**Portable sundial with compass, on a desk stand**

**Who and why**
- Gift buyers and amateur navigators want a desk piece that really tells solar time.
- It must show the time on any sunny day of the year, and travel with its owner.

**Use**
- Works at any northern latitude from 0° to 50°, with the latitude readable to 5°.
- Hours marked from 5 in the morning to 7 in the evening, to a quarter of an hour or finer. Hour scale at least 55 mm across.
- Right to within 15 minutes when set with care.
- Compass readable to 10°, free at 3° of tilt, closed to dust, and unharmed by being turned over.
- Levels itself on a 5° slope by hand adjustment.
- The latitude setting stays put, and moves under 1 to 5 N at its free edge.
- Parts that stand upright in use are within 2° of true.
- No bending from a careless push: 5 N on the hour scale's edge, 10 N on the shadow-caster or latitude scale.

**Size and mass (without stand)**
- Stored: inside a 110 mm circle, at most 50 mm high.
- At most 250 g.

**Stand**
- Shows the stored instrument tilted towards the viewer.
- Instrument lifts off without undoing anything.
- Stays upright, loaded, on a 10° slope.

**Making and cost**
- 1,000 a year.
- Works cost €70.
- A small instrument workshop: €3,000 for all special tooling, and final adjustment with ordinary hand tools.

**Surroundings**
- Indoors, with dry days outside. Nothing external to fit.

The designer's answer:

**One dial for every latitude and season**

The shadow edge must point to the pole at every latitude from 0° to 50°. An equatorial dial has even hours, but its upper face is lit only in the summer half of the year. I take a horizontal dial drawn for one latitude and tilt it for the others, so one face serves all year.

The plate lies over the compass, so it can only lift from level. The drawn latitude must therefore be at least 50°, and I take just that: drawn for 60°, the dial couldn't be read for about a month at midwinter, as the check shows. Lifting the south edge by 50° less the latitude sets it. The price is winter daylight: the sun must stand above a 50° horizon, so at midwinter the plate is lit only about 3.9 hours each side of noon, and readable for about 2.

The plate is 65 mm across, with an hour circle of 62.4 mm and a 46 mm window for the compass. Near noon the ten-minute lines are 1.4 mm apart. The gnomon rises 29 mm above its pins: at midsummer noon its shadow still ends about 27 mm north of the centre, past those lines, and folded it stays on the ring.

**Flat when stored, tall when used**

The plate's edge reaches about 60 mm above the base at 50° of tilt, so a fixed layout can't store within 50 mm. Gnomon and latitude arc both fold onto the plate, the gnomon west and the arc east. The highest point is then a post, 21.7 mm above the base. With the feet run right out, 22.6 mm below the base's top, that makes 44.3 mm.

**Three feet and a thin base**

Three feet never rock. They stand 41 mm from the centre, 71 mm apart, on lobes that reach 47.5 mm. The base is 2.28 mm brass: 5.7 pitches of M2 thread for the fixing screws. A 4 mm plate would add about 60 g and break the mass limit.

That gauge gives an M5 levelling screw under three turns of thread, so a bush riveted under each lobe makes it 6.28 mm, nearly eight. Full engagement lasts over 9.6 mm of travel, or 7.7° between two feet. The 0.8 mm pitch has a lead angle near 3°, so the screws hold without nuts.

**A compass that survives being turned over**

The bowl is a turned brass ring, with the base for its floor; a floor of its own 2 mm thick would cost about 28 g. Three screws at uneven angles pass through base and dial into the bowl, so the dial fits only one way round.

The needle hangs from a glass jewel on a hardened point, 1.5 mm above its top face, so it rights itself. The point sits 0.9 mm deep in the jewel and the hub has 0.61 mm of room below the glass: it can't jump off. The glass is cemented on a shoulder against dust. The bezel screws home on the bowl's rim, 0.2 mm above the glass, and so can't crack it.

Metal around the needle is brass, non-magnetic nickel plate or 316 stainless steel. The pivot is hardened 420 steel, which is magnetic, but it stands on the needle's axis and can't turn it.

**Holding the latitude**

A prop or a clamp screw must be worked while the plate is held up; a friction hinge leaves the other hand free to steady the base. The plate with its gnomon weighs about 35 g, centred 32 mm from the hinge: 11 N mm. Pinching the tongue between stiff ears would lose its grip with slight wear, so four disc springs press it against one ear.

Squeezed from 1.8 to 1.5 mm, they should give about 75 N, still to be tested. With friction of 0.3 on two faces at about 2 mm radius, that is 75 × 0.3 × 2 × 2 = 90 N mm. At the free edge, 62.5 mm out, it takes (90 + 11)/62.5 = 1.6 N to lift and 1.3 N to lower. Wear of 0.1 mm takes a third of the squeeze, and a screwdriver restores it. A thin nut locks the screw.

The hinge is only 5.2 mm above the base, close to the centre of the raised arc. The arc therefore stays inside a 12.5 mm notch in the plate's edge, about 2 mm clear at the closest. The plate's face is the pointer. The marks run from 0° to 46° in 2° steps, each drawn for the true tilt about the hinge; 50° is the plate level on its stop.

**Standing square on fixed stops**

Coiled spring pins serve as axle and friction spring for gnomon and arc, and need no adjustment. Raised, the gnomon's heel meets a stud on the plate's crossbar, and the arc's tail meets a web in its bracket. Stud and web stand 0.2 mm too near, and heel and tail are filed to suit. Posts locate by 2.57 mm pilots in 2.6 mm reamed holes. The hinge and plate have jig-drilled 2.1 mm holes for M2 screws, to keep noon on north.

These stops have short levers. A 10 N push on the gnomon's tip puts 10 × 29/3.4 = 85 N on the stud. The same push on the arc's top puts 10 × 22.4/2.8 = 80 N on the web.

**Made without press tools**

Four blanking tools at perhaps €5,000 each would add €20 to every instrument in the first year, against a €70 aim, and exceed the tooling budget. Base, plate, dial and arc are therefore laser cut from stock sheet, with scales engraved on the laser. Bowl, bezel, posts and screws are turned from free-cutting bar, the posts then milled flat on two sides, and brackets and leaf are milled from it. The needle is laser cut from hard steel strip.

Only the gnomon earns a mould: investment casting gives its pierced shape and rounded edges without filing. Glass, jewel, disc springs, spring pins, lock nut and small screws are bought.

**A stand that only uses weight**

A bent 4.8 mm brass rod forms a ring, spoke and riser, and a second rod brazed on top forms a cradle with two hooks. The base lies at 30° with its rim against the hooks. The riser leans back, so the load's centre is about 78 mm up and some 27 mm inside the nearest edge of the ring.

**Order of assembly**

Braze and finish the stand. Rivet the bushes and press the pivot into the base; screw on dial and bowl. Set the needle on its point, cement the glass and screw down the bezel. Fit both brackets, then leaf, discs, hinge screw and nut. Build stud, posts and gnomon onto the plate, screw the plate to the leaf and trim the hinge. Pin the arc last and run in the feet. Gnomon and arc are each tried on plain rods first, and heel and tail filed until they stand to a square; only then do the spring pins go in.

**Check against the brief**

- **Latitude and hours:** met, except for the hours near noon; marks from 0° to 46° every 2° with numerals every 10°, and 50° at the stop; hours from 4 to 20 every ten minutes, scale 62.4 mm. The two screws that hold the plate to the leaf stand 4 mm each side of noon and 25 mm north of the centre, and their 4 mm heads hide the lines 10 and 20 minutes from noon. Nothing is marked there between noon and the half-hours: missed. Before release these screws must move to 4.6 mm each side and 29 mm north, where their heads begin at 29 - 2 = 27 mm, past the lines' ends at 26.1 mm. Every third hour from 6 to 18 has its numeral; the notch leaves no room at 16 and 17. Midwinter hours are short, as said; whether about four readable hours will do for "any sunny day" must be asked of the buyer, and is still open. When the sun is low on the plate the south post's shadow covers that of the edge. At midwinter noon it is 6.5/tan 16.6° = 22 mm long and ends short of the scale. With a dial drawn for 60° it would be 6.5/tan 6.6° = 56 mm long and hide the lines to their ends, 51 mm off, so for about a month the dial couldn't be read. Two hours from midwinter noon the sun is down to 12° on the plate, and soon after that only the gnomon's foot and the south post shade the scale. Above a 1.2 mm foot the posts are as thin as the gnomon, 2.8 mm: left round, the north one, only 9 mm from the ring, would hide the edge for about 14 minutes each side of midwinter noon.
- **Within 15 minutes:** to be tested. I estimate noon within 1.1° of north, about 4 minutes, and 1.8° at worst. A leaning gnomon adds to it, and there is no spirit level, so levelling is by eye. Reading the needle between the 5° lines costs up to about 4 minutes more for each degree of error; all these errors must be added up before release. The user must also allow for the local magnetic declination on the compass dial.
- **Compass:** marks and dust met, with a line every 5°, numerals in tens of degrees between the four long lines, and a sealed glass. The plate must be lifted to read north: level, its 8.6 mm tab covers that mark and the needle's tip. Free turning is to be tested: 3° of tilt moves the dial 0.9 mm at the needle's tip against 3.1 mm of room, but magnetic dip tilts the needle too, by an amount still to be worked out for 0° and 50°. The glass retains the needle when turned over; there is no needle lock, so wear of the point in travel is also to be tested.
- **Slope:** met, 7.7°.
- **Setting force:** 1.3 to 1.6 N by calculation, to be tested. A greasy hinge, with half the friction, would fall to (45 ± 11)/62.5 = 0.5 to 0.9 N and miss until trimmed, though it still holds the plate. About 2.2 N × 20.5/53 = 0.9 N at the edge tips the instrument, so the other hand must steady the base.
- **Upright within 2°:** met, by filing. Unfiled, I would expect ±1.1° for the gnomon and ±1.8° for the arc, but about 3° with every tolerance at its worst, a miss. The faces of the stud and the web therefore stand 0.2 mm nearer to heel and tail (3.4 × tan 3° = 0.18), and heel and tail are filed to a square at assembly, a few minutes' work. Against the square, 2° would show as 29 × tan 2° = 1 mm at the gnomon's tip and 22.4 × tan 2° = 0.8 mm at the arc's top.
- **Careless push:** to be tested. With half the push on each side of the ring, the plate sees about 2.5 × 38/1.9 = 50 MPa beside its notch. The slimmed south post takes some 60 N from the gnomon's pin and bends to 60 × 2.8/6.5 = 26 MPa. The arc's tongue is the weak spot: at the 46° line, engraved 0.3 mm deep across it, it bends to 10 × 21.4/1.57 = 136 MPa, and the band, whose top stands 26 mm to one side, twists it as well, with 260 N mm or about 126 MPa of shear. Together that is √(136² + 3 × 126²) = 257 MPa. Soft C260 yields near 100 MPa and would bend, so the arc's sheet must be specified half hard, about 350 MPa, or the tongue widened.
- **Stored size:** met, 95 mm circle and 44.3 mm.
- **Mass:** met; about 26 cm³, nearly all brass, × 8.5 = 220 g.
- **Stand:** met; tilted 30°, lifts off freely, tips at about 19°.
- **Works cost and tooling:** not costed. Laser-cut sheet and a single mould serve both, but parts, finishing and labour must be priced against €70, and mould and jigs against €3,000, before release.
- **Hand tools:** met; the hinge needs a screwdriver and a small spanner, the stops a file and a square.
- **Surroundings:** met; brass, nickel plate and stainless steel suit dry air, the steel needle is plated and closed in, and nothing external is fitted.

design.py (build123d, millimetres) builds the pieces and their assembly, and ends with product, the parts list, where each made piece names the folder of its shop programs. Its other words: bodies: what moves as one, the first standing still; joins: how the copies of a body hold; joints: a tree, each at 0 in the pose drawn; after: joints that move first; holds_by: the pair that keeps a setting, or hand, or load; stops: copies that meet at the end of a range; order: each copy with the way it comes from, and how far; show: about six seconds of the product at work; comes_out: pulls right out; yearly: how many are made in a year; spec: the ratings, loads, sizes and flows of such a product; tolerances: datums, sizes and fits that matter, by piece.

FILE: design.py
"""Inclining sundial over a compass, lying folded in its wire stand."""

from math import asin, atan, atan2, cos, degrees, radians, sin, sqrt, tan

from build123d import *


# The instrument's own axes are x east, y north and z up from the top of the base. Sheet is in stock gauges.
LATITUDE = 50
LINE_W, LINE_DEPTH = 0.3, 0.3  # engraving
FIGURE, FIGURE_STEP = 0.9, 1.6
FIGURES = {"0": "01540", "1": "15", "2": "45301", "3": "452310", "4": "13523", "5": "542310", "6": "520132",
           "8": "23542013", "9": "035423"}  # paths over a grid of points, numbered 01, 23 and 45 from the foot up
EDGE, CORNER = 0.3, 0.6  # small chamfers and radii
M2, M2_PITCH, M2_CLEAR, SCREW_L, SCREW_SPAN = 2, 0.4, 2.2, 4, 8
M2_FIT = 2.1  # jig-drilled holes, by which the screws line up hinge, hour plate and arc
RELIEF_W, SMALL_RELIEF_W = 1.3, 0.9  # thread reliefs
PIN_HOLE, PIN_FREE, PIN_BORE, PIN_TIP, PIN_LEAD = 1.2, 1.3, 0.85, 1.1, 0.4  # ISO 8750 coiled spring pin, in an H10 hole

# Base and levelling screws
BASE_R, BASE_T = 32.5, 2.28
LOBE_R, LOBE_W, LOBE_FLARE, LOBE_BLEND, LOBE_CORNER = 47.5, 16, 6, 15, 3
FEET_R, FEET_ANGLES, HEAD_Z = 41, (30, 150, 270), (6.5, 6, 9)
BUSH_RIM_D, BUSH_RIM_H, BUSH_MOUTH = 8.2, 0.4, 5.6
BUSH_D, BUSH_H, SPIGOT_D, BUSH_HOLE = 9.5, 4, 6.85, 7
LEVEL_D, LEVEL_PITCH, LEVEL_L, LEVEL_THREAD, LEVEL_RELIEF_D = 5, 0.8, 23, 18, 3.9  # M5
HEAD_D, HEAD_H, HEAD_GROOVE, DOME_D, DOME_H = 12, 2.8, 0.5, 11.4, 1.5
KNURL_TEETH, KNURL_DEPTH = 46, 0.3  # straight knurl, DIN 82 RAA 0.8
FOOT_D, FOOT_NECK = 4, 3.4

# Compass
BOWL_D, BOWL_BORE, BOWL_H = 46, 37, 9.6
NECK_D, NECK_PITCH, NECK_Z, NECK_RELIEF_D, BEZEL_RELIEF_D = 43, 0.75, 5.3, 41.8, 43.2  # M43 x 0.75
BOWL_SCREW_R, BOWL_SCREW_L, BOWL_TAP = 20.75, 5, 2.8
BOWL_SCREW_ANGLES = (90, 210, 315)  # uneven, so that the dial fits only face up and with north at the hinge
DIAL_T, DIAL_HOLE, DIAL_RINGS, STAR_R = 0.61, 2.5, (8.5, 11.5, 14.5, 17), 2.5
GLASS_D, GLASS_T, GLASS_SEAT, GLASS_DEPTH = 39, 1, 39.3, 1.2  # cemented in, below the bowl's rim
GLASS_Z = DIAL_T + BOWL_H - GLASS_DEPTH
BEZEL_H, BEZEL_LIP, BEZEL_EDGE = 4.8, 0.8, 0.5  # its lip screws home on the bowl's rim
BEZEL_TOP = DIAL_T + BOWL_H + BEZEL_LIP
NEEDLE_R, NEEDLE_W, NEEDLE_EYE, NEEDLE_T, NEEDLE_Z, NEEDLE_TURN = 17, 2.4, 7, 0.38, 5.9, 66
TAIL_L, WAIST_Y, WAIST_W, WAIST_R = 3.5, -11.5, 1.2, 1.6
ARROW_L, ARROW_W = 7.5, 3.3  # the north end, which balances the tail
HUB_D, HUB_H, HUB_EDGE, HUB_EYE, HUB_LIP = 5, 2.5, 0.6, 2.6, 0.4
HUB_COLLAR, HUB_GROOVE, HUB_GROOVE_D = 0.6, 0.5, 4.6
SKIRT_D, SKIRT_RIM_D, SKIRT_RIM_H, NEEDLE_HOLE = 3.85, 4.8, 0.3, 4
JEWEL_D, JEWEL_H, JEWEL_CUP, JEWEL_R, JEWEL_SEAT = 3, 1.5, 0.9, 0.15, 3.1
JEWEL_Z = NEEDLE_Z + HUB_H - HUB_LIP - JEWEL_H
PIVOT_D, PIVOT_TIGHT, PIVOT_TAPER, PIVOT_TIP_R, PIVOT_HEAD_D, PIVOT_HEAD_H = 2, 0.03, 4, 0.05, 3.5, 1
PIVOT_Z = JEWEL_Z + JEWEL_CUP

# Hour plate, posts and gnomon
PLATE_R, PLATE_BORE_R, PLATE_T, PLATE_Z = 32.5, 23, 1.52, 13.7
PLATE_TOP = PLATE_Z + PLATE_T
HOUR_RINGS, HALF_HOUR_R, HOURS_Y, BORDER = (24.2, 26.1, 31.2), 29, -16.5, 0.8
HOUR_FIGURES, HOUR_FIGURE_R = (6, 9, 12, 15, 18), 28.7  # the notch leaves no room for 16 and 17
BAR_Y, BAR_R, BAR_W = -32.5, 26.2, 5  # crossbar
SCALLOP_R, SCALLOP_STEP, SCALLOPS = 1, 3.8, 21
TAB_W, TAB_END = 8.6, 4
NOTCH_X, NOTCH_Y = 28, (-7, 5.5)
LEAF_SCREW_Y = 25
POST_D, POST_H, POST_EDGE, POST_MOUTH, POST_Y = 5.5, 6.5, 0.5, 2.6, (-19.5, 15.5)
POST_FOOT = 1.2  # above it a post is as thin as the gnomon, so that its shadow doesn't hide the edge's
STEM_D, STEM_PITCH, STEM_L = 2.5, 0.45, 4.2  # M2.5
PILOT_D, PILOT_L, PILOT_HOLE, HOLE_EDGE = 2.57, 1.2, 2.6, 0.15  # the stem's plain root locates the post in a reamed hole
NUT_D, NUT_H = 6, PLATE_Z - BEZEL_TOP  # the south nut lands on the bezel with the plate level
GNOMON_T, GNOMON_H, GNOMON_BAR, GNOMON_AXIS, GNOMON_TIP, GNOMON_EDGE, GNOMON_GAP = 2.8, 29, 3.5, 4, 3, 0.5, 0.2
GNOMON_BRACE = [(-GNOMON_BAR / 2, 7.8, 1), (-8.3, 11.6, 7), (-14.6, 7.5, 3), (-18.8, 11.1, 3), (-22.3, 10.6, 2)]  # x, y, radius
GNOMON_WINDOW = [(-GNOMON_BAR / 2, -8, 0.8), (-GNOMON_BAR / 2, 5.7, 2), (-7.8, 8.5, 4), (-12.6, 4.6, 2.5), (-18.3, 6.1, 0.8)]
GNOMON_ENDS = (POST_Y[0] + POST_D / 2 + GNOMON_GAP, POST_Y[1] - POST_D / 2 - GNOMON_GAP)
GNOMON_DROOP = degrees(asin((GNOMON_AXIS - GNOMON_T / 2) / (GNOMON_H - GNOMON_EDGE)))  # folded, its tip lies on the ring
HEEL_Y, HEEL_L, HEEL_RELIEF = (-9.5, -3.8), 3.7, 0.3
STOP_FILING, HEEL_FILED, TAIL_FILED = 0.2, 1.9, 1.3  # filed off heel and tail at assembly, from these distances below their pins
STUD_D, STUD_H, STUD_SHANK, STUD_HOLE, STUD_HEAD_D, STUD_HEAD_H = 3, 1.8, 1.96, 2, 2.8, 0.5
GNOMON_PIN_L, GNOMON_PIN_IN, GNOMON_HOLE_L = 8, 3, 3.6  # a pin through each post into the gnomon's end

# Hinge of the hour plate
FOOT_T = 1.8  # of both brackets
HINGE_Y, HINGE_Z = 30, 5.2  # so low that the raised arc stays within the plate's notch at every tilt
HINGE_W, HINGE_SLOT, KNUCKLE_R, HINGE_FOOT, HINGE_SCREW, HINGE_SPAN, HINGE_ROOM = 14, 7, 3, 7.5, 5.2, 10, 0.4
LEAF_W, LEAF_L, LEAF_T, LEAF_TONGUE, LEAF_RISE = 13, 11, 2, 5, PLATE_Z - HINGE_Z
LEAF_TONGUE_X = (LEAF_TONGUE - HINGE_SLOT) / 2  # it lies against the west ear
M3, M3_PITCH, HINGE_BORE, HINGE_EYE = 3, 0.5, 3.1, 4.4
AXLE_D, AXLE_PLAIN, AXLE_L, AXLE_HEAD_D, AXLE_HEAD_H, AXLE_SLOT = 3.05, 5.8, 12.5, 4.3, 4, (0.6, 1)  # hinge screw
DISC_D, DISC_BORE, DISC_T, DISC_H = 6, 3.2, 0.3, 0.45  # DIN 2093 disc spring
STACK_L = 1.5  # four discs in series, 1.8 free, press with 75 N for 90 N mm of friction
STACK_X = LEAF_TONGUE_X + (LEAF_TONGUE + STACK_L) / 2
PLATE_OPEN = 2 * degrees(atan((HINGE_Z - FOOT_T) / KNUCKLE_R))  # the tongue's back meets the floor of the fork

# Latitude arc and its bracket
ARC_T, ARC_RADII, ARC_RINGS, ARC_SPAN, ARC_CENTRE, ARC_TIP = 2.28, (25, 31), (28.6, 30.3), (176, 248), (42, 26), 2
ARC_PIN_X, ARC_PIN_Z = 33.4, PLATE_TOP + ARC_T / 2
ARC_PIN_L = 6
TONGUE_W, TONGUE_ROOT, TONGUE_TAIL, TONGUE_MARKS, TONGUE_RADII = 2.4, 2.5, 2.8, (44, 46), (26, 29.5)
ARC_FIGURE_R, ARC_FIGURE_RISE = 26.75, 1.5  # figures stand on the long marks
FORK_W, FORK_SLOT, FORK_WALL, FORK_BACK, FORK_EDGE, FORK_ROOT_W = 6.4, 2.65, 1.4, 2, 0.8, 7.6
FORK_FLOOR, FORK_POCKET = 2.1, 4.2  # below the pin
FORK_CORNER = 0.9  # inside corners
ARC_FOOT, ARC_FOOT_W, ARC_STEP_H, ARC_SCREW = 8, 14, 2.5, 4.8

# Stand
ROD_D, RING_R, RING_GAP, BEND_R = 4.8, 38.5, (78, 96), 6
RISER_Y, SPOKE_RISE, KNEE_Z, KNEE_R, RISER_LEAN = -5, 3, 22.5, 12, 45
CRADLE_R, CRADLE_BACK = 26.5, 15  # the bow under the base
COPE, BRAZE_GAP = 1.2, 0.05  # the riser is hollowed to the bow
HOOK_Y, HOOK_H, HOOK_LEAN, CRADLE_DIP = -24.4, 15.3, 8, 1.5
DECK = Plane((0, 11.5, 74.5)).rotated((30, 0, 0))  # the top of the base, as it lies in the stand
CRADLE = DECK.location * Pos(0, CRADLE_BACK, -BASE_T - ROD_D / 2) * Rot(CRADLE_DIP, 0, 0)

UP, DOWN = ((Align.CENTER, Align.CENTER, end) for end in (Align.MIN, Align.MAX))
FEET = [Vector(FEET_R, 0).rotate(Axis.Z, a) for a in FEET_ANGLES]
BOWL_SCREWS = [Vector(BOWL_SCREW_R, 0).rotate(Axis.Z, a) for a in BOWL_SCREW_ANGLES]
PAIR = (-SCREW_SPAN / 2, SCREW_SPAN / 2)
HINGE_SCREWS = [Vector(s * HINGE_SPAN / 2, -HINGE_SCREW) for s in (-1, 1)]
ARC_SCREWS = [Vector(-ARC_SCREW, s) for s in PAIR]
BRACKET_SCREWS = [p + (0, HINGE_Y) for p in HINGE_SCREWS] + [p + (ARC_PIN_X, 0) for p in ARC_SCREWS]
POSTS = [Vector(0, y) for y in POST_Y]
STUD = Vector(STOP_FILING - (GNOMON_T + STUD_D) / 2, BAR_Y + BAR_R)
LEAF_SCREWS = [Vector(s, LEAF_SCREW_Y) for s in PAIR]
ARC_EYE = Vector(ARC_PIN_X, 0, -ARC_T / 2) - ARC_CENTRE


def rounded(*corners):
    """A face through corners (x, y, radius)."""
    with BuildSketch() as face:
        Polygon(*[c[:2] for c in corners], align=None)
        for x, y, radius in corners:
            if radius:
                fillet(face.vertices().sort_by_distance((x, y, 0))[0], radius)
    return face.sketch


def symmetric(*half):
    return rounded(*half, *[(-x, y, radius) for x, y, radius in reversed(half)])


def tick(origin, bearing, *radii):
    """The part of a ray, at a bearing from north, that lies between two circles about (0, 0)."""
    origin, way = Vector(origin), Vector(0, 1).rotate(Axis.Z, -bearing)
    along = origin.dot(way)
    return Edge.make_line(*[origin + way * (sqrt(along**2 - origin.length**2 + r**2) - along) for r in radii])


def curve(radius, start, end):
    return Edge.make_circle(radius, start_angle=start, end_angle=end)


def numeral(number, place):
    """The lines of a number, centred on a place."""
    lines, digits = [], str(number)
    for k, digit in enumerate(digits):
        middle = (k - (len(digits) - 1) / 2) * FIGURE_STEP
        points = [(place * Pos(middle + (int(p) % 2 - 0.5) * FIGURE, (int(p) // 2 - 1) * FIGURE)).position for p in FIGURES[digit]]
        lines += [Edge.make_line(a, b) for a, b in zip(points, points[1:])]
    return lines


def strokes(lines):
    """The faces that engraving takes out along the lines."""
    return [Face(Wire.make_circle(line.radius + LINE_W / 2), [Wire.make_circle(line.radius - LINE_W / 2)])
            if line.is_closed else Face(line.offset_2d(LINE_W / 2)) for line in lines]


def hour_lines():
    """From 4 to 20 h, out of the points where the gnomon's two sloping edges, drawn on, meet the plate."""
    lines = [Edge.make_circle(r) for r in HOUR_RINGS]
    for side in (-1, 1):
        for minutes in range(0, 481, 10):
            sun = radians(minutes / 4)
            bearing = degrees(atan2(sin(radians(LATITUDE)) * sin(sun), cos(sun)))  # true solar spacing
            foot = (GNOMON_T / 2 * (side if bearing <= 90 else -side), HOURS_Y)
            hour_end = HOUR_RINGS[2] if minutes % 180 else HOUR_RINGS[1]  # every third hour has a numeral instead
            end = {0: hour_end, 30: HALF_HOUR_R}.get(minutes % 60, HOUR_RINGS[1])
            lines.append(tick(foot, side * bearing, HOUR_RINGS[0], end))
    for hour in HOUR_FIGURES:
        sun = radians(15 * (hour - 12))
        bearing = degrees(atan2(sin(radians(LATITUDE)) * sin(sun), cos(sun)))
        foot = (GNOMON_T / 2 * ((hour > 12) - (hour < 12)), HOURS_Y)
        lines += numeral(hour, Pos(tick(foot, bearing, HOUR_RINGS[0], HOUR_FIGURE_R) @ 1) * Rot(0, 0, -bearing))
    return lines


def relief_lines():
    """The beaded edges of the tabs and the crossbar, and its two rows of scallops."""
    lines = [Pos(0, BAR_Y) * curve(BAR_R + s * (BAR_W / 2 - BORDER), 46, 134) for s in (-1, 1)]
    for k in range(SCALLOPS):
        place = Pos(0, BAR_Y) * Rot(0, 0, (k - SCALLOPS // 2) * SCALLOP_STEP) * Pos(0, BAR_R + k % 2 * 1.4 * SCALLOP_R)
        lines.append(place * curve(SCALLOP_R, 205, 335))
    for y, bearing in zip(POST_Y, (180, 0)):
        lines += [tick((s * (TAB_W / 2 - BORDER), 0), bearing, abs(y) - TAB_END + 2 * BORDER, PLATE_BORE_R) for s in (-1, 1)]
        lines.append(curve(PLATE_BORE_R, bearing + 80, bearing + 100))
    return lines


def latitude_lines():
    """Every 2 degrees from 0 to 46; the last two cross the tongue. The hour plate's face is set to a mark's outer end."""
    lines = [curve(r, *ARC_SPAN) for r in ARC_RINGS]
    hinge = Vector(ARC_PIN_X + ARC_PIN_Z - HINGE_Z, HINGE_Y) - ARC_CENTRE
    for latitude in range(0, max(TONGUE_MARKS) + 1, 2):
        tilt = LATITUDE - latitude  # true degrees about the plate's hinge
        face = hinge + Vector(HINGE_Z - PLATE_TOP, 0).rotate(Axis.Z, -tilt)
        if latitude in TONGUE_MARKS:
            lines.append(tick(face, 180 + tilt, *TONGUE_RADII))
        else:
            way = (tick(face, 180 + tilt, *ARC_RINGS) @ 1).normalized()
            lines.append(Edge.make_line(way * (ARC_RINGS[0] if latitude % 10 else ARC_RADII[0] - LINE_W), way * ARC_RINGS[1]))
            if latitude % 10 == 0:
                turn = degrees(atan2(-way.Y, -way.X))  # read from the rim inward
                lines += numeral(latitude, Pos(way * ARC_FIGURE_R) * Rot(0, 0, turn) * Pos(0, ARC_FIGURE_RISE))
    return lines


def rose_lines():
    """A star among sixteen points, a tick every 5 degrees, numerals in tens of degrees, and an arrowhead at north."""
    rose, points, figures, rim = DIAL_RINGS
    star = [Vector(0, STAR_R if k % 2 else rose).rotate(Axis.Z, 22.5 * k) for k in range(17)]
    lines = [Edge.make_circle(r) for r in DIAL_RINGS] + [Edge.make_line(a, b) for a, b in zip(star, star[1:])]
    lines += [tick((0, 0), 22.5 + 45 * k, STAR_R, rose) for k in range(8)]
    lines += [tick((0, 0), a, (figures + rim) / 2 if a % 10 else figures if a % 90 else points, rim) for a in range(0, 360, 5)]
    for tens in (3, 6, 12, 15, 21, 24, 30, 33):
        lines += numeral(tens, Rot(0, 0, -10 * tens) * Pos(0, (points + figures) / 2))
    return lines + [Edge.make_line(Vector(0, rose).rotate(Axis.Z, a), (0, points)) for a in (-10, 10)]


def make_base():
    with BuildPart() as base:
        with BuildSketch() as outline:
            root = LOBE_W / 2 + LOBE_R * tan(radians(LOBE_FLARE))
            with PolarLocations(0, len(FEET), FEET_ANGLES[0]):
                Polygon((0, -root), (LOBE_R + 1, -LOBE_W / 2), (LOBE_R + 1, LOBE_W / 2), (0, root), align=None)
            Circle(BASE_R)
            Circle(LOBE_R, mode=Mode.INTERSECT)
            fillet(outline.vertices().sort_by_distance((0, 0, 0))[-6:], LOBE_CORNER)
            fillet(outline.vertices().sort_by_distance((0, 0, 0))[:6], LOBE_BLEND)
        extrude(amount=-BASE_T)
        with Locations(FEET):
            Hole(BUSH_HOLE / 2)
        with Locations(BOWL_SCREWS):
            Hole(M2_CLEAR / 2)
        with Locations(BRACKET_SCREWS):
            Hole(M2 / 2)
        Hole(PIVOT_D / 2)
    return base.part


def make_bush(riveted=True):
    """M5 rivet bush under each lobe; its rim is rolled over the top of the base."""
    rim_d = BUSH_RIM_D if riveted else SPIGOT_D
    with BuildPart() as bush:
        Cylinder(rim_d / 2, BUSH_RIM_H * (BUSH_RIM_D**2 - BUSH_MOUTH**2) / (rim_d**2 - BUSH_MOUTH**2), align=UP)
        Hole(BUSH_MOUTH / 2)
        Cylinder(SPIGOT_D / 2, BASE_T, align=DOWN)  # knurled against turning, drawn plain
        with Locations((0, 0, -BASE_T)):
            Cylinder(BUSH_D / 2, BUSH_H, align=DOWN)
        Hole(LEVEL_D / 2)
    return bush.part


def make_levelling_screw():
    with BuildPart() as screw:
        with BuildSketch(Plane.XZ):
            with BuildLine():
                dome = TangentArc((0, HEAD_H + DOME_H), (DOME_D / 2, HEAD_H), tangent=(1, 0))
                Polyline(dome @ 1, (HEAD_D / 2, HEAD_H), (HEAD_D / 2, 0), (0, 0), dome @ 0)
            make_face()
            with Locations((HEAD_D / 2, HEAD_H / 2)):  # groove between the two bands
                Rectangle(2 * HEAD_GROOVE, HEAD_GROOVE, mode=Mode.SUBTRACT)
        revolve(axis=Axis.Z)
        with BuildSketch(), PolarLocations(HEAD_D / 2, KNURL_TEETH):
            RegularPolygon(KNURL_DEPTH, 4)
        extrude(amount=HEAD_H, mode=Mode.SUBTRACT)
        Cylinder(LEVEL_RELIEF_D / 2, RELIEF_W, align=DOWN)
        with Locations((0, 0, -RELIEF_W)):
            Cylinder(LEVEL_D / 2, LEVEL_THREAD - RELIEF_W, align=DOWN)
        chamfer(screw.edges().sort_by(Axis.Z)[0], (LEVEL_D - FOOT_NECK) / 2)
        Cylinder(FOOT_NECK / 2, LEVEL_L - FOOT_D / 2, align=DOWN)
        with Locations((0, 0, FOOT_D / 2 - LEVEL_L)):
            Sphere(FOOT_D / 2)
    return screw.part


def make_bowl():
    with BuildPart() as bowl:
        Cylinder(BOWL_D / 2, NECK_Z, align=UP)
        Cylinder(NECK_RELIEF_D / 2, BOWL_H, align=UP)
        with Locations((0, 0, BOWL_H)):
            Cylinder(NECK_D / 2, BOWL_H - NECK_Z - RELIEF_W, align=DOWN)
            chamfer(bowl.edges().sort_by(Axis.Z)[-1], BEZEL_EDGE)
            CounterBoreHole(BOWL_BORE / 2, GLASS_SEAT / 2, GLASS_DEPTH)
        with Locations(BOWL_SCREWS):
            Hole(M2 / 2, BOWL_TAP)
    return bowl.part


def make_bezel():
    with BuildPart() as bezel:
        Cylinder(BOWL_D / 2, BEZEL_H, align=DOWN)
        Hole(BOWL_BORE / 2)
        chamfer(bezel.edges().group_by(Axis.Z)[-1], BEZEL_EDGE)
        with Locations((0, 0, -BEZEL_LIP)):
            Cylinder(NECK_D / 2, BEZEL_H, align=DOWN, mode=Mode.SUBTRACT)
            Cylinder(BEZEL_RELIEF_D / 2, SMALL_RELIEF_W, align=DOWN, mode=Mode.SUBTRACT)
        chamfer(bezel.edges().group_by(Axis.Z)[0].sort_by(SortBy.RADIUS)[0], EDGE)
    return bezel.part


def make_glass():
    with BuildPart() as glass:
        Cylinder(GLASS_D / 2, GLASS_T, align=UP)
    return glass.part

def make_dial():
    """Clamped between base and bowl; the bowl's screws key it."""
    with BuildPart() as dial:
        Cylinder(BOWL_D / 2, DIAL_T, align=DOWN)
        Hole(DIAL_HOLE / 2)
        with Locations(BOWL_SCREWS):
            Hole(M2_CLEAR / 2)
        extrude(strokes(rose_lines()), LINE_DEPTH / 2, (0, 0, -1), mode=Mode.SUBTRACT)
    return dial.part


def make_pivot():
    """Pressed through the base from below, up to its head. Its ball tip touches the jewel at one point."""
    r = (PIVOT_D + PIVOT_TIGHT) / 2
    with BuildPart() as pivot:
        with Locations((0, 0, -BASE_T)):
            Cylinder(PIVOT_HEAD_D / 2, PIVOT_HEAD_H, align=DOWN)
            Cylinder(r, BASE_T + PIVOT_Z - PIVOT_TAPER, align=UP)
        with Locations((0, 0, PIVOT_Z - PIVOT_TIP_R)):
            Cone(r, PIVOT_TIP_R, PIVOT_TAPER - PIVOT_TIP_R, align=DOWN)
            Sphere(PIVOT_TIP_R, 0, align=UP)
    return pivot.part


def make_needle():
    w, barb = NEEDLE_W / 2, NEEDLE_R - ARROW_L
    with BuildPart() as needle:
        with BuildSketch():
            Polygon((0, -NEEDLE_R), (w, TAIL_L - NEEDLE_R), (w, barb), (ARROW_W / 2, barb), (0, NEEDLE_R), align=None)
            with Locations((WAIST_W / 2 + WAIST_R, WAIST_Y)):
                Circle(WAIST_R, mode=Mode.SUBTRACT)
            mirror(about=Plane.YZ)
            Circle(NEEDLE_EYE / 2)
        extrude(amount=NEEDLE_T, dir=(0, 0, -1))
        Hole(NEEDLE_HOLE / 2)
    return needle.part


def make_hub(riveted=True):
    """Carries the jewel under its lip; its skirt is rolled over under the needle."""
    rim_d = SKIRT_RIM_D if riveted else SKIRT_D
    with BuildPart() as hub:
        Cylinder(HUB_D / 2, HUB_H, align=UP)
        chamfer(hub.edges().sort_by(Axis.Z)[-1], HUB_EDGE)
        with BuildSketch(Plane.XZ), Locations((HUB_GROOVE_D / 2, HUB_COLLAR)):
            Rectangle(HUB_GROOVE, HUB_GROOVE, align=Align.MIN)
        revolve(axis=Axis.Z, mode=Mode.SUBTRACT)
        Cylinder(SKIRT_D / 2, NEEDLE_T, align=DOWN)
        with Locations((0, 0, -NEEDLE_T)):
            Cylinder(rim_d / 2, SKIRT_RIM_H * (SKIRT_RIM_D**2 - JEWEL_SEAT**2) / (rim_d**2 - JEWEL_SEAT**2), align=DOWN)
        Hole(HUB_EYE / 2)
        Hole(JEWEL_SEAT / 2, HUB_H - HUB_LIP)
    return hub.part


def make_jewel():
    with BuildPart() as jewel:
        Cylinder(JEWEL_D / 2, JEWEL_H, align=UP)
        with Locations((0, 0, JEWEL_CUP - JEWEL_R)):
            Cone(JEWEL_CUP, JEWEL_R, JEWEL_CUP - JEWEL_R, align=DOWN, mode=Mode.SUBTRACT)
            Sphere(JEWEL_R, 0, align=UP, mode=Mode.SUBTRACT)
    return jewel.part

def make_hour_plate():
    with BuildPart() as plate:
        with BuildSketch():
            Circle(PLATE_R)
            with Locations((NOTCH_X, NOTCH_Y[0])):
                Rectangle(PLATE_R, NOTCH_Y[1] - NOTCH_Y[0], align=Align.MIN, mode=Mode.SUBTRACT)
        extrude(amount=-PLATE_T)
        with BuildSketch() as windows:  # they leave the crossbar and the two tabs
            Circle(PLATE_BORE_R)
            with Locations((0, BAR_Y)):
                SlotArc(curve(BAR_R, 0, 180), BAR_W, mode=Mode.SUBTRACT)
            with Locations([(0, y + s * (PLATE_R / 2 - TAB_END)) for y, s in zip(POST_Y, (-1, 1))]):
                Rectangle(TAB_W, PLATE_R, mode=Mode.SUBTRACT)
            fillet(windows.vertices().filter_by(lambda v: abs(v.Y) > TAB_W), CORNER)
        extrude(amount=-PLATE_T, mode=Mode.SUBTRACT)
        for places, d in ((POSTS, PILOT_HOLE), (STUD, STUD_HOLE)):
            with Locations(places):
                CounterSinkHole(d / 2, d / 2 + HOLE_EDGE, counter_sink_angle=90)
        with Locations(LEAF_SCREWS):
            Hole(M2_FIT / 2)
        extrude(strokes(hour_lines() + relief_lines()), LINE_DEPTH, (0, 0, -1), mode=Mode.SUBTRACT)
    return plate.part


def make_stop_stud(riveted=True):
    """Riveted into the crossbar, where the heel of the raised gnomon meets it."""
    head_d = STUD_HEAD_D if riveted else STUD_SHANK
    with BuildPart() as stud:
        Cylinder(STUD_D / 2, STUD_H, align=UP)
        Cylinder(STUD_SHANK / 2, PLATE_T, align=DOWN)
        with Locations((0, 0, -PLATE_T)):
            Cylinder(head_d / 2, STUD_HEAD_H * (STUD_HEAD_D / head_d) ** 2, align=DOWN)
    return stud.part


def make_post():
    with BuildPart() as post:
        Cylinder(POST_D / 2, POST_H, align=UP)
        fillet(post.edges().sort_by(Axis.Z)[-1], POST_EDGE)
        with Locations([(s * (GNOMON_T + POST_D) / 2, 0, POST_FOOT) for s in (-1, 1)]):
            Box(POST_D, POST_D, POST_H, align=UP, mode=Mode.SUBTRACT)
        Cylinder(PILOT_D / 2, PILOT_L, align=DOWN)
        Cylinder(STEM_D / 2, STEM_L, align=DOWN)
        chamfer(post.edges().sort_by(Axis.Z)[0], EDGE)
        with Locations(Pos(0, -POST_D / 2, GNOMON_AXIS) * Rot(90, 0, 0)):
            CounterSinkHole(PIN_HOLE / 2, POST_MOUTH / 2, counter_sink_angle=90)
    return post.part


def make_post_nut():  # knurled all round, drawn plain
    with BuildPart() as nut:
        Cylinder(NUT_D / 2, NUT_H, align=DOWN)
        Hole(STEM_D / 2)
    return nut.part


def make_gnomon():
    """Folded toward -x about the y axis. Raised, its sloping edge aims at the centre of the hour lines."""
    bar, t, heel, (south, north) = GNOMON_BAR / 2, GNOMON_T / 2, 2 * GNOMON_AXIS, GNOMON_ENDS
    foot, tip = (HOURS_Y + (GNOMON_AXIS + h) / tan(radians(LATITUDE)) for h in (bar, GNOMON_H))
    with BuildPart() as gnomon:
        with BuildSketch():
            add(rounded((bar, south, CORNER), (bar, HEEL_Y[0], 1.2), (heel, HEEL_Y[0], CORNER), (heel, HEEL_Y[1], CORNER),
                        (bar, HEEL_Y[1], 0.8), (bar, north, CORNER), (-bar, north, CORNER), *GNOMON_BRACE,
                        (-GNOMON_H, tip + GNOMON_TIP, 0.9), (-GNOMON_H, tip, 1.5), (-bar, foot, 2), (-bar, south, CORNER)))
            add(rounded(*GNOMON_WINDOW), mode=Mode.SUBTRACT)
        extrude(amount=t, both=True)
        fillet(gnomon.faces().filter_by(Axis.Z).edges(), GNOMON_EDGE)
        with BuildSketch(Plane.XZ):  # the heel is milled to swing clear over the crossbar, and filed to meet the stud
            Polygon((HEEL_L, t), (HEEL_L, 0), (HEEL_L - HEEL_RELIEF, STOP_FILING - t), (HEEL_FILED, STOP_FILING - t),
                    (HEEL_FILED, -t), (heel, -t), (heel, t), align=None)
        extrude(amount=-south, both=True, mode=Mode.SUBTRACT)
        with Locations([Pos(0, y) * Rot(90, 0, 0) for y in GNOMON_ENDS]):
            Hole(PIN_HOLE / 2, GNOMON_HOLE_L)
    return gnomon.part


def make_spring_pin(length):
    """Drawn at its free diameter. Squeezed into its holes, it is both the axle and the friction spring of a hinge."""
    with BuildPart() as pin:
        Cylinder(PIN_FREE / 2, length - 2 * PIN_LEAD)
        with Locations((0, 0, length / 2)):
            Cone(PIN_FREE / 2, PIN_TIP / 2, PIN_LEAD, align=DOWN)
        mirror(about=Plane.XY)
        Hole(PIN_BORE / 2)
    return pin.part


def hinge_foot():
    """Hollowed to clear the bowl."""
    with BuildSketch() as foot:
        with Locations((0, (KNUCKLE_R - HINGE_FOOT) / 2)):
            Rectangle(HINGE_W, KNUCKLE_R + HINGE_FOOT)
        with Locations((0, -HINGE_Y)):
            Circle(BOWL_D / 2 + HINGE_ROOM, mode=Mode.SUBTRACT)
    return foot.sketch


def make_hinge_bracket():
    """The west ear is tapped for the hinge screw, whose head slides in the east ear."""
    with BuildPart() as bracket:
        Box(HINGE_W, 2 * KNUCKLE_R, HINGE_Z, align=UP)
        with Locations(Pos(HINGE_W / 2, 0, HINGE_Z) * Rot(0, 90, 0)):
            Cylinder(KNUCKLE_R, HINGE_W, align=DOWN)
            CounterBoreHole(M3 / 2, HINGE_EYE / 2, HINGE_W / 2)
        extrude(hinge_foot(), FOOT_T)
        with Locations((0, 0, FOOT_T)):
            Box(HINGE_SLOT, HINGE_W, 2 * HINGE_Z, align=UP, mode=Mode.SUBTRACT)
        with Locations(HINGE_SCREWS):
            Hole(M2_FIT / 2)
    return bracket.part


def leaf_outline():
    return symmetric((LEAF_W / 2, KNUCKLE_R - LEAF_L, 0), (LEAF_W / 2, KNUCKLE_R, LEAF_T))


def make_hinge_leaf():
    """Its origin is on the hinge's axis."""
    with BuildPart() as leaf:
        with BuildSketch(Plane.XY.offset(LEAF_RISE)):
            add(leaf_outline())
        extrude(amount=-LEAF_T)
        with Locations((LEAF_TONGUE_X, 0)):
            Box(LEAF_TONGUE, 2 * KNUCKLE_R, LEAF_RISE, align=UP)
            with Locations(Rot(0, 90, 0)):
                Cylinder(KNUCKLE_R, LEAF_TONGUE)
                Hole(HINGE_BORE / 2)
        with Locations([p - (0, HINGE_Y) for p in LEAF_SCREWS]):
            Hole(M2 / 2)
    return leaf.part


def make_hinge_screw():
    """The leaf turns on its plain shank; its head presses the disc springs, and they the leaf, against the west ear."""
    with BuildPart() as screw:
        Cylinder(M3 / 2, AXLE_L, align=DOWN)
        Cylinder(AXLE_D / 2, AXLE_PLAIN, align=DOWN)
        Cylinder(AXLE_HEAD_D / 2, AXLE_HEAD_H, align=UP)
        chamfer(screw.edges().sort_by(Axis.Z)[0], M3_PITCH)
        with Locations((0, 0, AXLE_HEAD_H)):
            Box(2 * AXLE_HEAD_D, *AXLE_SLOT, align=DOWN, mode=Mode.SUBTRACT)
    return screw.part


def make_disc_spring():
    """Drawn at its free height."""
    with BuildPart() as disc:
        with BuildSketch(Plane.XZ):
            Polygon((DISC_D / 2, 0), (DISC_D / 2, DISC_T), (DISC_BORE / 2, DISC_H), (DISC_BORE / 2, DISC_H - DISC_T), align=None)
        revolve(axis=Axis.Z)
    return disc.part


def make_lock_nut():
    """ISO 4035 M3 thin nut."""
    across_flats, height = 5.5, 1.5
    with BuildPart() as nut:
        with BuildSketch():
            RegularPolygon(across_flats / 2, 6, major_radius=False)
        extrude(amount=height)
        Hole(M3 / 2)
    return nut.part


def arc_bracket_outline():
    """Seen from the east: across the bracket, and up."""
    return symmetric((ARC_FOOT_W / 2, 0, 0), (ARC_FOOT_W / 2, ARC_STEP_H, 0), (FORK_ROOT_W / 2, ARC_STEP_H, FORK_CORNER),
                     (FORK_W / 2, ARC_PIN_Z - FORK_FLOOR, 0), (FORK_W / 2, ARC_PIN_Z + FORK_WALL, 0))


def make_arc_bracket():
    with BuildPart() as bracket:
        with BuildSketch(Plane.YZ.offset(-FORK_BACK)):
            add(arc_bracket_outline())
        extrude(amount=FORK_BACK + FORK_WALL)
        chamfer(bracket.edges().group_by(Axis.Z)[-1].sort_by(Axis.X)[0], FORK_EDGE)
        Box(ARC_FOOT, ARC_FOOT_W, FOOT_T, align=(Align.MAX, Align.CENTER, Align.MIN))
        for x, depth in ((-FORK_BACK, FORK_FLOOR), (STOP_FILING - ARC_T / 2, FORK_POCKET)):  # the web between them stops the raised arc
            with BuildSketch(Plane.YZ.offset(x)), Locations((0, ARC_PIN_Z + FORK_WALL)):
                RectangleRounded(FORK_SLOT, 2 * (depth + FORK_WALL), FORK_CORNER)
            extrude(amount=FORK_WALL - x, mode=Mode.SUBTRACT)
        with Locations(ARC_SCREWS):
            Hole(M2_FIT / 2)
        with Locations(Pos(0, 0, ARC_PIN_Z) * Rot(90, 0, 0)):
            Hole(PIN_HOLE / 2)
    return bracket.part


def arc_outline():
    """Folded, about the centre of its band."""
    with BuildSketch() as band:
        Circle(ARC_RADII[1])
        Circle(ARC_RADII[0], mode=Mode.SUBTRACT)
        with Locations((ARC_EYE.X - TONGUE_ROOT, ARC_TIP)):
            Rectangle(2 * ARC_RADII[1], 2 * ARC_RADII[1], align=Align.MAX, mode=Mode.INTERSECT)
        with Locations((ARC_EYE.X - TONGUE_ROOT, ARC_EYE.Y)):
            Rectangle(TONGUE_ROOT + TONGUE_TAIL, TONGUE_W, align=(Align.MIN, Align.CENTER))
    return band.sketch


def make_latitude_arc():
    with BuildPart() as arc:
        extrude(arc_outline(), -ARC_T)
        with Locations(Pos(ARC_EYE) * Rot(90, 0, 0)):
            Hole(PIN_HOLE / 2)
        with Locations(ARC_EYE + (TAIL_FILED, 0, -ARC_T / 2)):  # the tail is filed to meet the web
            Box(TONGUE_TAIL, 2 * TONGUE_W, STOP_FILING, align=(Align.MIN, Align.CENTER, Align.MIN), mode=Mode.SUBTRACT)
        extrude(strokes(latitude_lines()), LINE_DEPTH, (0, 0, -1), mode=Mode.SUBTRACT)
    return arc.part


def stand_path():
    """Ring, spoke and riser; the spoke climbs a little, so that only the ring touches the desk."""
    z, top = ROD_D / 2, (CRADLE * Pos(0, 0, COPE - ROD_D / 2)).position
    knee, lean = Vector(0, RISER_Y, KNEE_Z), Vector(0, 0, 1).rotate(Axis.X, -RISER_LEAN)
    elbow = Axis(knee, lean).intersect(Axis(top, CRADLE.z_axis.direction))  # turns square to the cradle
    with BuildLine() as path:
        with BuildLine(Plane.XY.offset(z)):
            CenterArc((0, 0), RING_R, RING_GAP[1], 360 + RING_GAP[0] - RING_GAP[1])
        FilletPolyline(Vector(RING_R, 0, z).rotate(Axis.Z, RING_GAP[0]), (0, RING_R / sin(radians(RING_GAP[0])), z),
                       (0, RISER_Y, z + SPOKE_RISE), knee, elbow, top, radius=(BEND_R, BEND_R, KNEE_R, KNEE_R))
    return path.wire()


def cradle_path():
    """Hook, arm, bow, arm and hook, about the middle of the bow."""
    corner = Vector(CRADLE_R, HOOK_Y - CRADLE_BACK)
    with BuildLine() as path:
        arm = FilletPolyline(corner + Vector(0, 0, HOOK_H).rotate(Axis.X, -HOOK_LEAN), corner, (CRADLE_R, -CRADLE_R), radius=BEND_R)
        CenterArc((0, -CRADLE_R), CRADLE_R, 0, 180)
        mirror(arm, Plane.YZ)
    return path.wire()


def bent_rod(path):
    with BuildPart() as rod:
        with BuildSketch(Plane(path @ 0, z_dir=path % 0)):
            Circle(ROD_D / 2)
        sweep(path=path)
        chamfer(rod.faces().filter_by(GeomType.PLANE).edges(), EDGE)
    return rod.part


def make_stand():
    rod = bent_rod(stand_path())
    with BuildPart() as stand:
        add(rod)
        with Locations(CRADLE * Rot(0, 90, 0)):
            Cylinder(ROD_D / 2 + BRAZE_GAP, 2 * ROD_D, mode=Mode.SUBTRACT)
    return stand.part


def make_cradle():
    return bent_rod(cradle_path())


def make_screw(length=SCREW_L):
    """ISO 1580 M2 slotted pan head screw."""
    head_d, head_h, slot_w, slot_floor = 4, 1.3, 0.5, 0.7
    with BuildPart() as screw:
        Cylinder(head_d / 2, head_h, align=UP)
        fillet(screw.edges().sort_by(Axis.Z)[-1], 0.8)
        with Locations((0, 0, slot_floor)):
            Box(head_d, slot_w, head_h, align=UP, mode=Mode.SUBTRACT)
        Cylinder(M2 / 2, length, align=DOWN)
    return screw.part


def on_deck(x=0, y=0, z=0):
    return DECK.location * Pos(x, y, z)

if __name__ == "__main__":
    bush, levelling_screw, post, nut = make_bush(), make_levelling_screw(), make_post(), make_post_nut()
    screw, bowl_screw, disc, pin = make_screw(), make_screw(BOWL_SCREW_L), make_disc_spring(), make_spring_pin(GNOMON_PIN_L)
    posts = [on_deck(0, y, PLATE_TOP) * Rot(0, 0, turn) for y, turn in zip(POST_Y, (0, 180))]
    in_post = Pos(0, POST_D / 2 + GNOMON_GAP + GNOMON_PIN_IN - GNOMON_PIN_L / 2, GNOMON_AXIS) * Rot(90, 0, 0)
    hinge = on_deck(0, HINGE_Y, HINGE_Z)
    assembly = Compound(children=[
        Location() * make_stand(),  # Stand-1
        CRADLE * make_cradle(),  # Cradle-1
        on_deck() * make_base(),  # Base-1
        *[on_deck(*p) * bush for p in FEET],  # Bush
        *[on_deck(p.X, p.Y, z) * levelling_screw for p, z in zip(FEET, HEAD_Z)],  # Levelling screw
        on_deck() * make_pivot(),  # Pivot-1
        on_deck(z=DIAL_T) * make_bowl(),  # Bowl-1
        on_deck(z=DIAL_T) * make_dial(),  # Dial-1
        on_deck(z=NEEDLE_Z) * Rot(0, 0, NEEDLE_TURN) * make_needle(),  # Needle-1
        on_deck(z=NEEDLE_Z) * make_hub(),  # Hub-1
        on_deck(z=JEWEL_Z) * make_jewel(),  # Jewel-1
        on_deck(z=GLASS_Z) * make_glass(),  # Glass-1
        on_deck(z=BEZEL_TOP) * make_bezel(),  # Bezel-1
        on_deck(y=HINGE_Y) * make_hinge_bracket(),  # Hinge bracket-1
        hinge * make_hinge_leaf(),  # Hinge leaf-1
        *[hinge * Pos(STACK_X + s * DISC_H, 0) * Rot(0, turn, 0) * disc for s in (-1, 1) for turn in (-90, 90)],  # Disc spring
        hinge * Pos(STACK_X + STACK_L / 2, 0) * Rot(0, 90, 0) * make_hinge_screw(),  # Hinge screw-1
        hinge * Pos(-HINGE_W / 2, 0) * Rot(0, -90, 90) * make_lock_nut(),  # Lock nut-1
        on_deck(z=PLATE_TOP) * make_hour_plate(),  # Hour plate-1
        on_deck(STUD.X, STUD.Y, PLATE_TOP) * make_stop_stud(),  # Stop stud-1
        *[place * post for place in posts],  # Post
        *[place * Pos(0, 0, -PLATE_T) * nut for place in posts],  # Post nut
        *[place * in_post * pin for place in posts],  # Gnomon pin
        on_deck(z=PLATE_TOP + GNOMON_AXIS) * Rot(0, -GNOMON_DROOP, 0) * make_gnomon(),  # Gnomon-1
        on_deck(ARC_PIN_X) * make_arc_bracket(),  # Arc bracket-1
        on_deck(*ARC_CENTRE, PLATE_TOP + ARC_T) * make_latitude_arc(),  # Latitude arc-1
        on_deck(ARC_PIN_X, 0, ARC_PIN_Z) * Rot(90, 0, 0) * make_spring_pin(ARC_PIN_L),  # Arc pin-1
        *[on_deck(p.X, p.Y, FOOT_T) * Rot(0, 0, -35) * screw for p in BRACKET_SCREWS],  # Screw
        *[on_deck(p.X, p.Y, PLATE_TOP) * Rot(0, 0, turn) * screw for p, turn in zip(LEAF_SCREWS, (35, -35))],  # Screw
        *[on_deck(p.X, p.Y, -BASE_T) * Rot(180, 0, 0) * bowl_screw for p in BOWL_SCREWS],  # Bowl screw
    ])

BAR, SHEET, CAST, STRIP, STEEL = "brass C360", "brass C260", "brass CC754S", "spring steel", "stainless steel 420"
BLACK, BRIGHT, BROWN = "blackened brass", "nickel", "#6b4a26 brass"
SPRING = {"material": "stainless steel 316", "finish": "stainless steel", "flexible": True}  # spring temper, not magnetic
EAST, NORTH, ABOVE = DECK.x_dir, DECK.y_dir, DECK.z_dir


def made(name, material, finish, **more):
    return {name: {"folder": name.lower().replace(" ", "_"), "material": material, "finish": finish, **more}}


def thread(male, d, pitch, start, end):
    return [{"male": male, "d": d, "pitch": pitch, "from": [0, 0, start], "to": [0, 0, end]}]


def copies(name, *numbers):
    return [f"{name}-{n}" for n in numbers]


def holes(places, z, position=0.05, **more):
    return [{"at": Vector(p) + (0, 0, z), "position": position, **more} for p in places]


def put(way, *names):
    return {"put": names, "from": way, "travel": 30}


product = {
    "name": "Sundial compass on a wire stand",
    "yearly": 1000,
    "pieces": {
        **made("Stand", SHEET, BROWN),
        **made("Cradle", SHEET, BROWN),
        **made("Base", SHEET, BLACK),
        **made("Bush", SHEET, BLACK, set=True, threads=thread(False, LEVEL_D, LEVEL_PITCH, 0, -BASE_T - BUSH_H)),
        **made("Levelling screw", BAR, BRIGHT, threads=thread(True, LEVEL_D, LEVEL_PITCH, -RELIEF_W, -LEVEL_THREAD)),
        **made("Pivot", STEEL, "stainless steel"),
        **made("Bowl", BAR, BLACK, threads=thread(True, NECK_D, NECK_PITCH, NECK_Z + RELIEF_W, BOWL_H)),
        **made("Dial", SHEET, BLACK),
        **made("Needle", STRIP, BRIGHT),
        **made("Hub", SHEET, "brass", set=True),
        **made("Bezel", BAR, BLACK, threads=thread(False, NECK_D, NECK_PITCH, -BEZEL_H, -BEZEL_LIP - SMALL_RELIEF_W)),
        **made("Hinge bracket", BAR, BRIGHT),
        **made("Hinge leaf", BAR, BRIGHT),
        **made("Hinge screw", BAR, "brass", threads=thread(True, M3, M3_PITCH, -AXLE_PLAIN, -AXLE_L)),
        **made("Hour plate", SHEET, BRIGHT),
        **made("Stop stud", SHEET, "brass", set=True),
        **made("Post", BAR, BRIGHT, threads=thread(True, STEM_D, STEM_PITCH, -PILOT_L, -STEM_L)),
        **made("Post nut", BAR, BRIGHT, threads=thread(False, STEM_D, STEM_PITCH, 0, -NUT_H)),
        **made("Gnomon", CAST, BLACK),
        **made("Arc bracket", BAR, BRIGHT),
        **made("Latitude arc", SHEET, BRIGHT),
        "Glass": {"bought": "flat mineral glass 39 x 1", "material": "glass", "finish": "clear"},
        "Jewel": {"bought": "glass vee jewel 3 x 1.5", "material": "glass", "finish": "#4a3b2c"},
        "Screw": {"bought": "darkened brass slotted pan head screw ISO 1580 M2x4", "material": "brass", "finish": "#30251c brass",
                  "threads": thread(True, M2, M2_PITCH, 0, -SCREW_L)},
        "Bowl screw": {"bought": "brass slotted pan head screw ISO 1580 M2x5", "material": "brass", "finish": "brass",
                       "threads": thread(True, M2, M2_PITCH, 0, -BOWL_SCREW_L)},
        "Lock nut": {"bought": "ISO4035 M3", "material": "brass", "finish": "brass"},
        "Disc spring": {"bought": "disc spring DIN 2093, 6 x 3.2 x 0.3", **SPRING},
        "Gnomon pin": {"bought": "coiled spring pin ISO 8750, 1.2 x 8", **SPRING},
        "Arc pin": {"bought": "coiled spring pin ISO 8750, 1.2 x 6", **SPRING},
    },

    "bodies": {
        "frame": ["Stand-1", "Cradle-1", "Base-1"],
        "plate": ["Hour plate-1", "Hinge leaf-1", *copies("Screw", 5, 6), *copies("Post", 1, 2), *copies("Post nut", 1, 2),
                  *copies("Gnomon pin", 1, 2), "Stop stud-1"],
        "gnomon": ["Gnomon-1"],
        "arc": ["Latitude arc-1"],
        "needle": ["Needle-1", "Hub-1", "Jewel-1"],
        **{f"foot {n}": [f"Levelling screw-{n}"] for n in (1, 2, 3)},
    },
    "joins": [
        ["Cradle-1", "Stand-1", "solder"],  # silver brazed
        ["Base-1", "Cradle-1", "rests"],
        *[[name, "Base-1", "stake"] for name in copies("Bush", 1, 2, 3)],
        ["Pivot-1", "Base-1", "press"],
        ["Glass-1", "Bowl-1", "glue"],  # soft watch-glass cement
        ["Hub-1", "Needle-1", "stake"],
        ["Jewel-1", "Hub-1", "glue"],
        *[[f"Gnomon pin-{n}", f"Post-{n}", "press"] for n in (1, 2)],
        ["Stop stud-1", "Hour plate-1", "stake"],
        ["Arc pin-1", "Arc bracket-1", "press"],
    ],
    "joints": [
        {"name": "arc", "type": "hinge", "on": "frame", "moves": "arc", "at": on_deck(ARC_PIN_X, 0, ARC_PIN_Z).position,
         "axis": NORTH, "range": [0, 90], "holds_by": ["Arc pin-1", "Latitude arc-1"]},
        {"name": "latitude", "type": "hinge", "on": "frame", "moves": "plate", "at": on_deck(0, HINGE_Y, HINGE_Z).position,
         "axis": -EAST, "range": [0, PLATE_OPEN], "after": {"arc": 90}, "holds_by": ["Disc spring-1", "Hinge leaf-1"]},
        {"name": "gnomon", "type": "hinge", "on": "plate", "moves": "gnomon", "at": on_deck(z=PLATE_TOP + GNOMON_AXIS).position,
         "axis": NORTH, "range": [0, 90 + GNOMON_DROOP], "holds_by": ["Gnomon pin-1", "Gnomon-1"]},
        # a point bearing, on which the needle also rocks; the glass keeps it from lifting off
        {"name": "needle", "type": "hinge", "on": "frame", "moves": "needle", "at": on_deck(z=PIVOT_Z).position, "axis": ABOVE},
        *[{"name": f"level {n}", "type": "screw", "on": "frame", "moves": f"foot {n}", "at": on_deck(*p).position,
           "axis": ABOVE, "pitch": LEVEL_PITCH, "range": [(end - z) * 360 / LEVEL_PITCH for end in (BUSH_RIM_H, LEVEL_THREAD)],
           "comes_out": True} for n, p, z in zip((1, 2, 3), FEET, HEAD_Z)],
    ],
    "stops": [
        {"joint": "arc", "at": 0, "between": ["Latitude arc-1", "Hour plate-1"]},
        {"joint": "arc", "at": 90, "between": ["Latitude arc-1", "Arc bracket-1"]},
        {"joint": "latitude", "at": 0, "between": ["Post nut-1", "Bezel-1"]},
        {"joint": "latitude", "at": PLATE_OPEN, "between": ["Hinge leaf-1", "Hinge bracket-1"]},
        {"joint": "gnomon", "at": 0, "between": ["Gnomon-1", "Hour plate-1"]},
        {"joint": "gnomon", "at": 90 + GNOMON_DROOP, "between": ["Gnomon-1", "Stop stud-1"]},
    ],
    "order": [
        {"put": ["Stand-1"]},
        put(ABOVE, "Cradle-1"),
        {"group": "needle", "steps": [{"put": ["Hub-1"]}, put(-ABOVE, "Needle-1"), put(-ABOVE, "Jewel-1")]},
        {"group": "sundial", "steps": [
            {"put": ["Hour plate-1"]}, put(ABOVE, "Stop stud-1"), put(ABOVE, *copies("Post", 1, 2)), put(ABOVE, "Gnomon-1"),
            put(-NORTH, "Gnomon pin-1"), put(NORTH, "Gnomon pin-2"), put(-ABOVE, *copies("Post nut", 1, 2))]},
        {"group": "instrument", "steps": [
            {"put": ["Base-1"]}, put(-ABOVE, *copies("Bush", 1, 2, 3)), put(-ABOVE, "Pivot-1"),
            put(ABOVE, "Dial-1"), put(ABOVE, "Bowl-1"), put(-ABOVE, *copies("Bowl screw", 1, 2, 3)),
            put(ABOVE, "@needle"), put(ABOVE, "Glass-1"), put(ABOVE, "Bezel-1"),
            put(ABOVE, "Hinge bracket-1", "Arc bracket-1"), put(ABOVE, *copies("Screw", 1, 2, 3, 4)),
            put(ABOVE, "Hinge leaf-1"), *[put(NORTH, name) for name in copies("Disc spring", 1, 2, 3, 4)],
            put(EAST, "Hinge screw-1"), put(-EAST, "Lock nut-1"), put(ABOVE, "@sundial"), put(ABOVE, *copies("Screw", 5, 6)),
            put(ABOVE, "Latitude arc-1"), put(-NORTH, "Arc pin-1"), put(ABOVE, *copies("Levelling screw", 1, 2, 3))]},
        put([0, 0, 1], "@instrument"),
    ],
    "tolerances": {  # the holes that line up noon with north, stand gnomon and arc upright, and grip the spring pins
        "Base": {"features": holes(BRACKET_SCREWS, -BASE_T / 2)},
        "Hinge bracket": {"features": holes(HINGE_SCREWS, FOOT_T / 2)},
        "Hinge leaf": {"features": holes([p - (0, HINGE_Y) for p in LEAF_SCREWS], LEAF_RISE - LEAF_T / 2)},
        "Hour plate": {"features": holes([*LEAF_SCREWS, *POSTS, STUD], -PLATE_T / 2)},
        "Post": {"features": holes([(0, POST_D / 4)], GNOMON_AXIS, size="H10")},
        "Gnomon": {"datums": [(0, STUD.Y, -GNOMON_T / 2)],  # the flank beside the heel
                   "features": holes([(0, y + s) for y, s in zip(GNOMON_ENDS, (1, -1))], 0, size="H10")},
        "Arc bracket": {"features": holes(ARC_SCREWS, FOOT_T / 2)
                        + holes([(0, s * FORK_W / 3) for s in (-1, 1)], ARC_PIN_Z, size="H10")},
        "Latitude arc": {"features": holes([ARC_EYE], 0, 0.1, size="H10")},
    },
    "spec": {
        "work": [{"drive": joint, "by": "finger", "out": joint, "travel": a}
                 for joint, a in (("latitude", LATITUDE), ("gnomon", 90), ("arc", 90))],
        "loads": [{"joint": joint, "newtons": n} for joint, n in (("latitude", 5), ("gnomon", 10), ("arc", 10))],
    },
    "show": [
        {"move": {"level 1": 360, "level 2": 720, "level 3": -540}, "seconds": 1},
        {"move": {"arc": 90}, "seconds": 1},
        {"move": {"gnomon": 90 + GNOMON_DROOP}, "seconds": 1},
        {"move": {"latitude": LATITUDE, "needle": -NEEDLE_TURN - 40}, "seconds": 1.5},
        {"move": {"needle": 15 - NEEDLE_TURN}, "seconds": 0.7},
        {"move": {"latitude": LATITUDE - 30, "needle": -NEEDLE_TURN}, "seconds": 1},
    ],
}
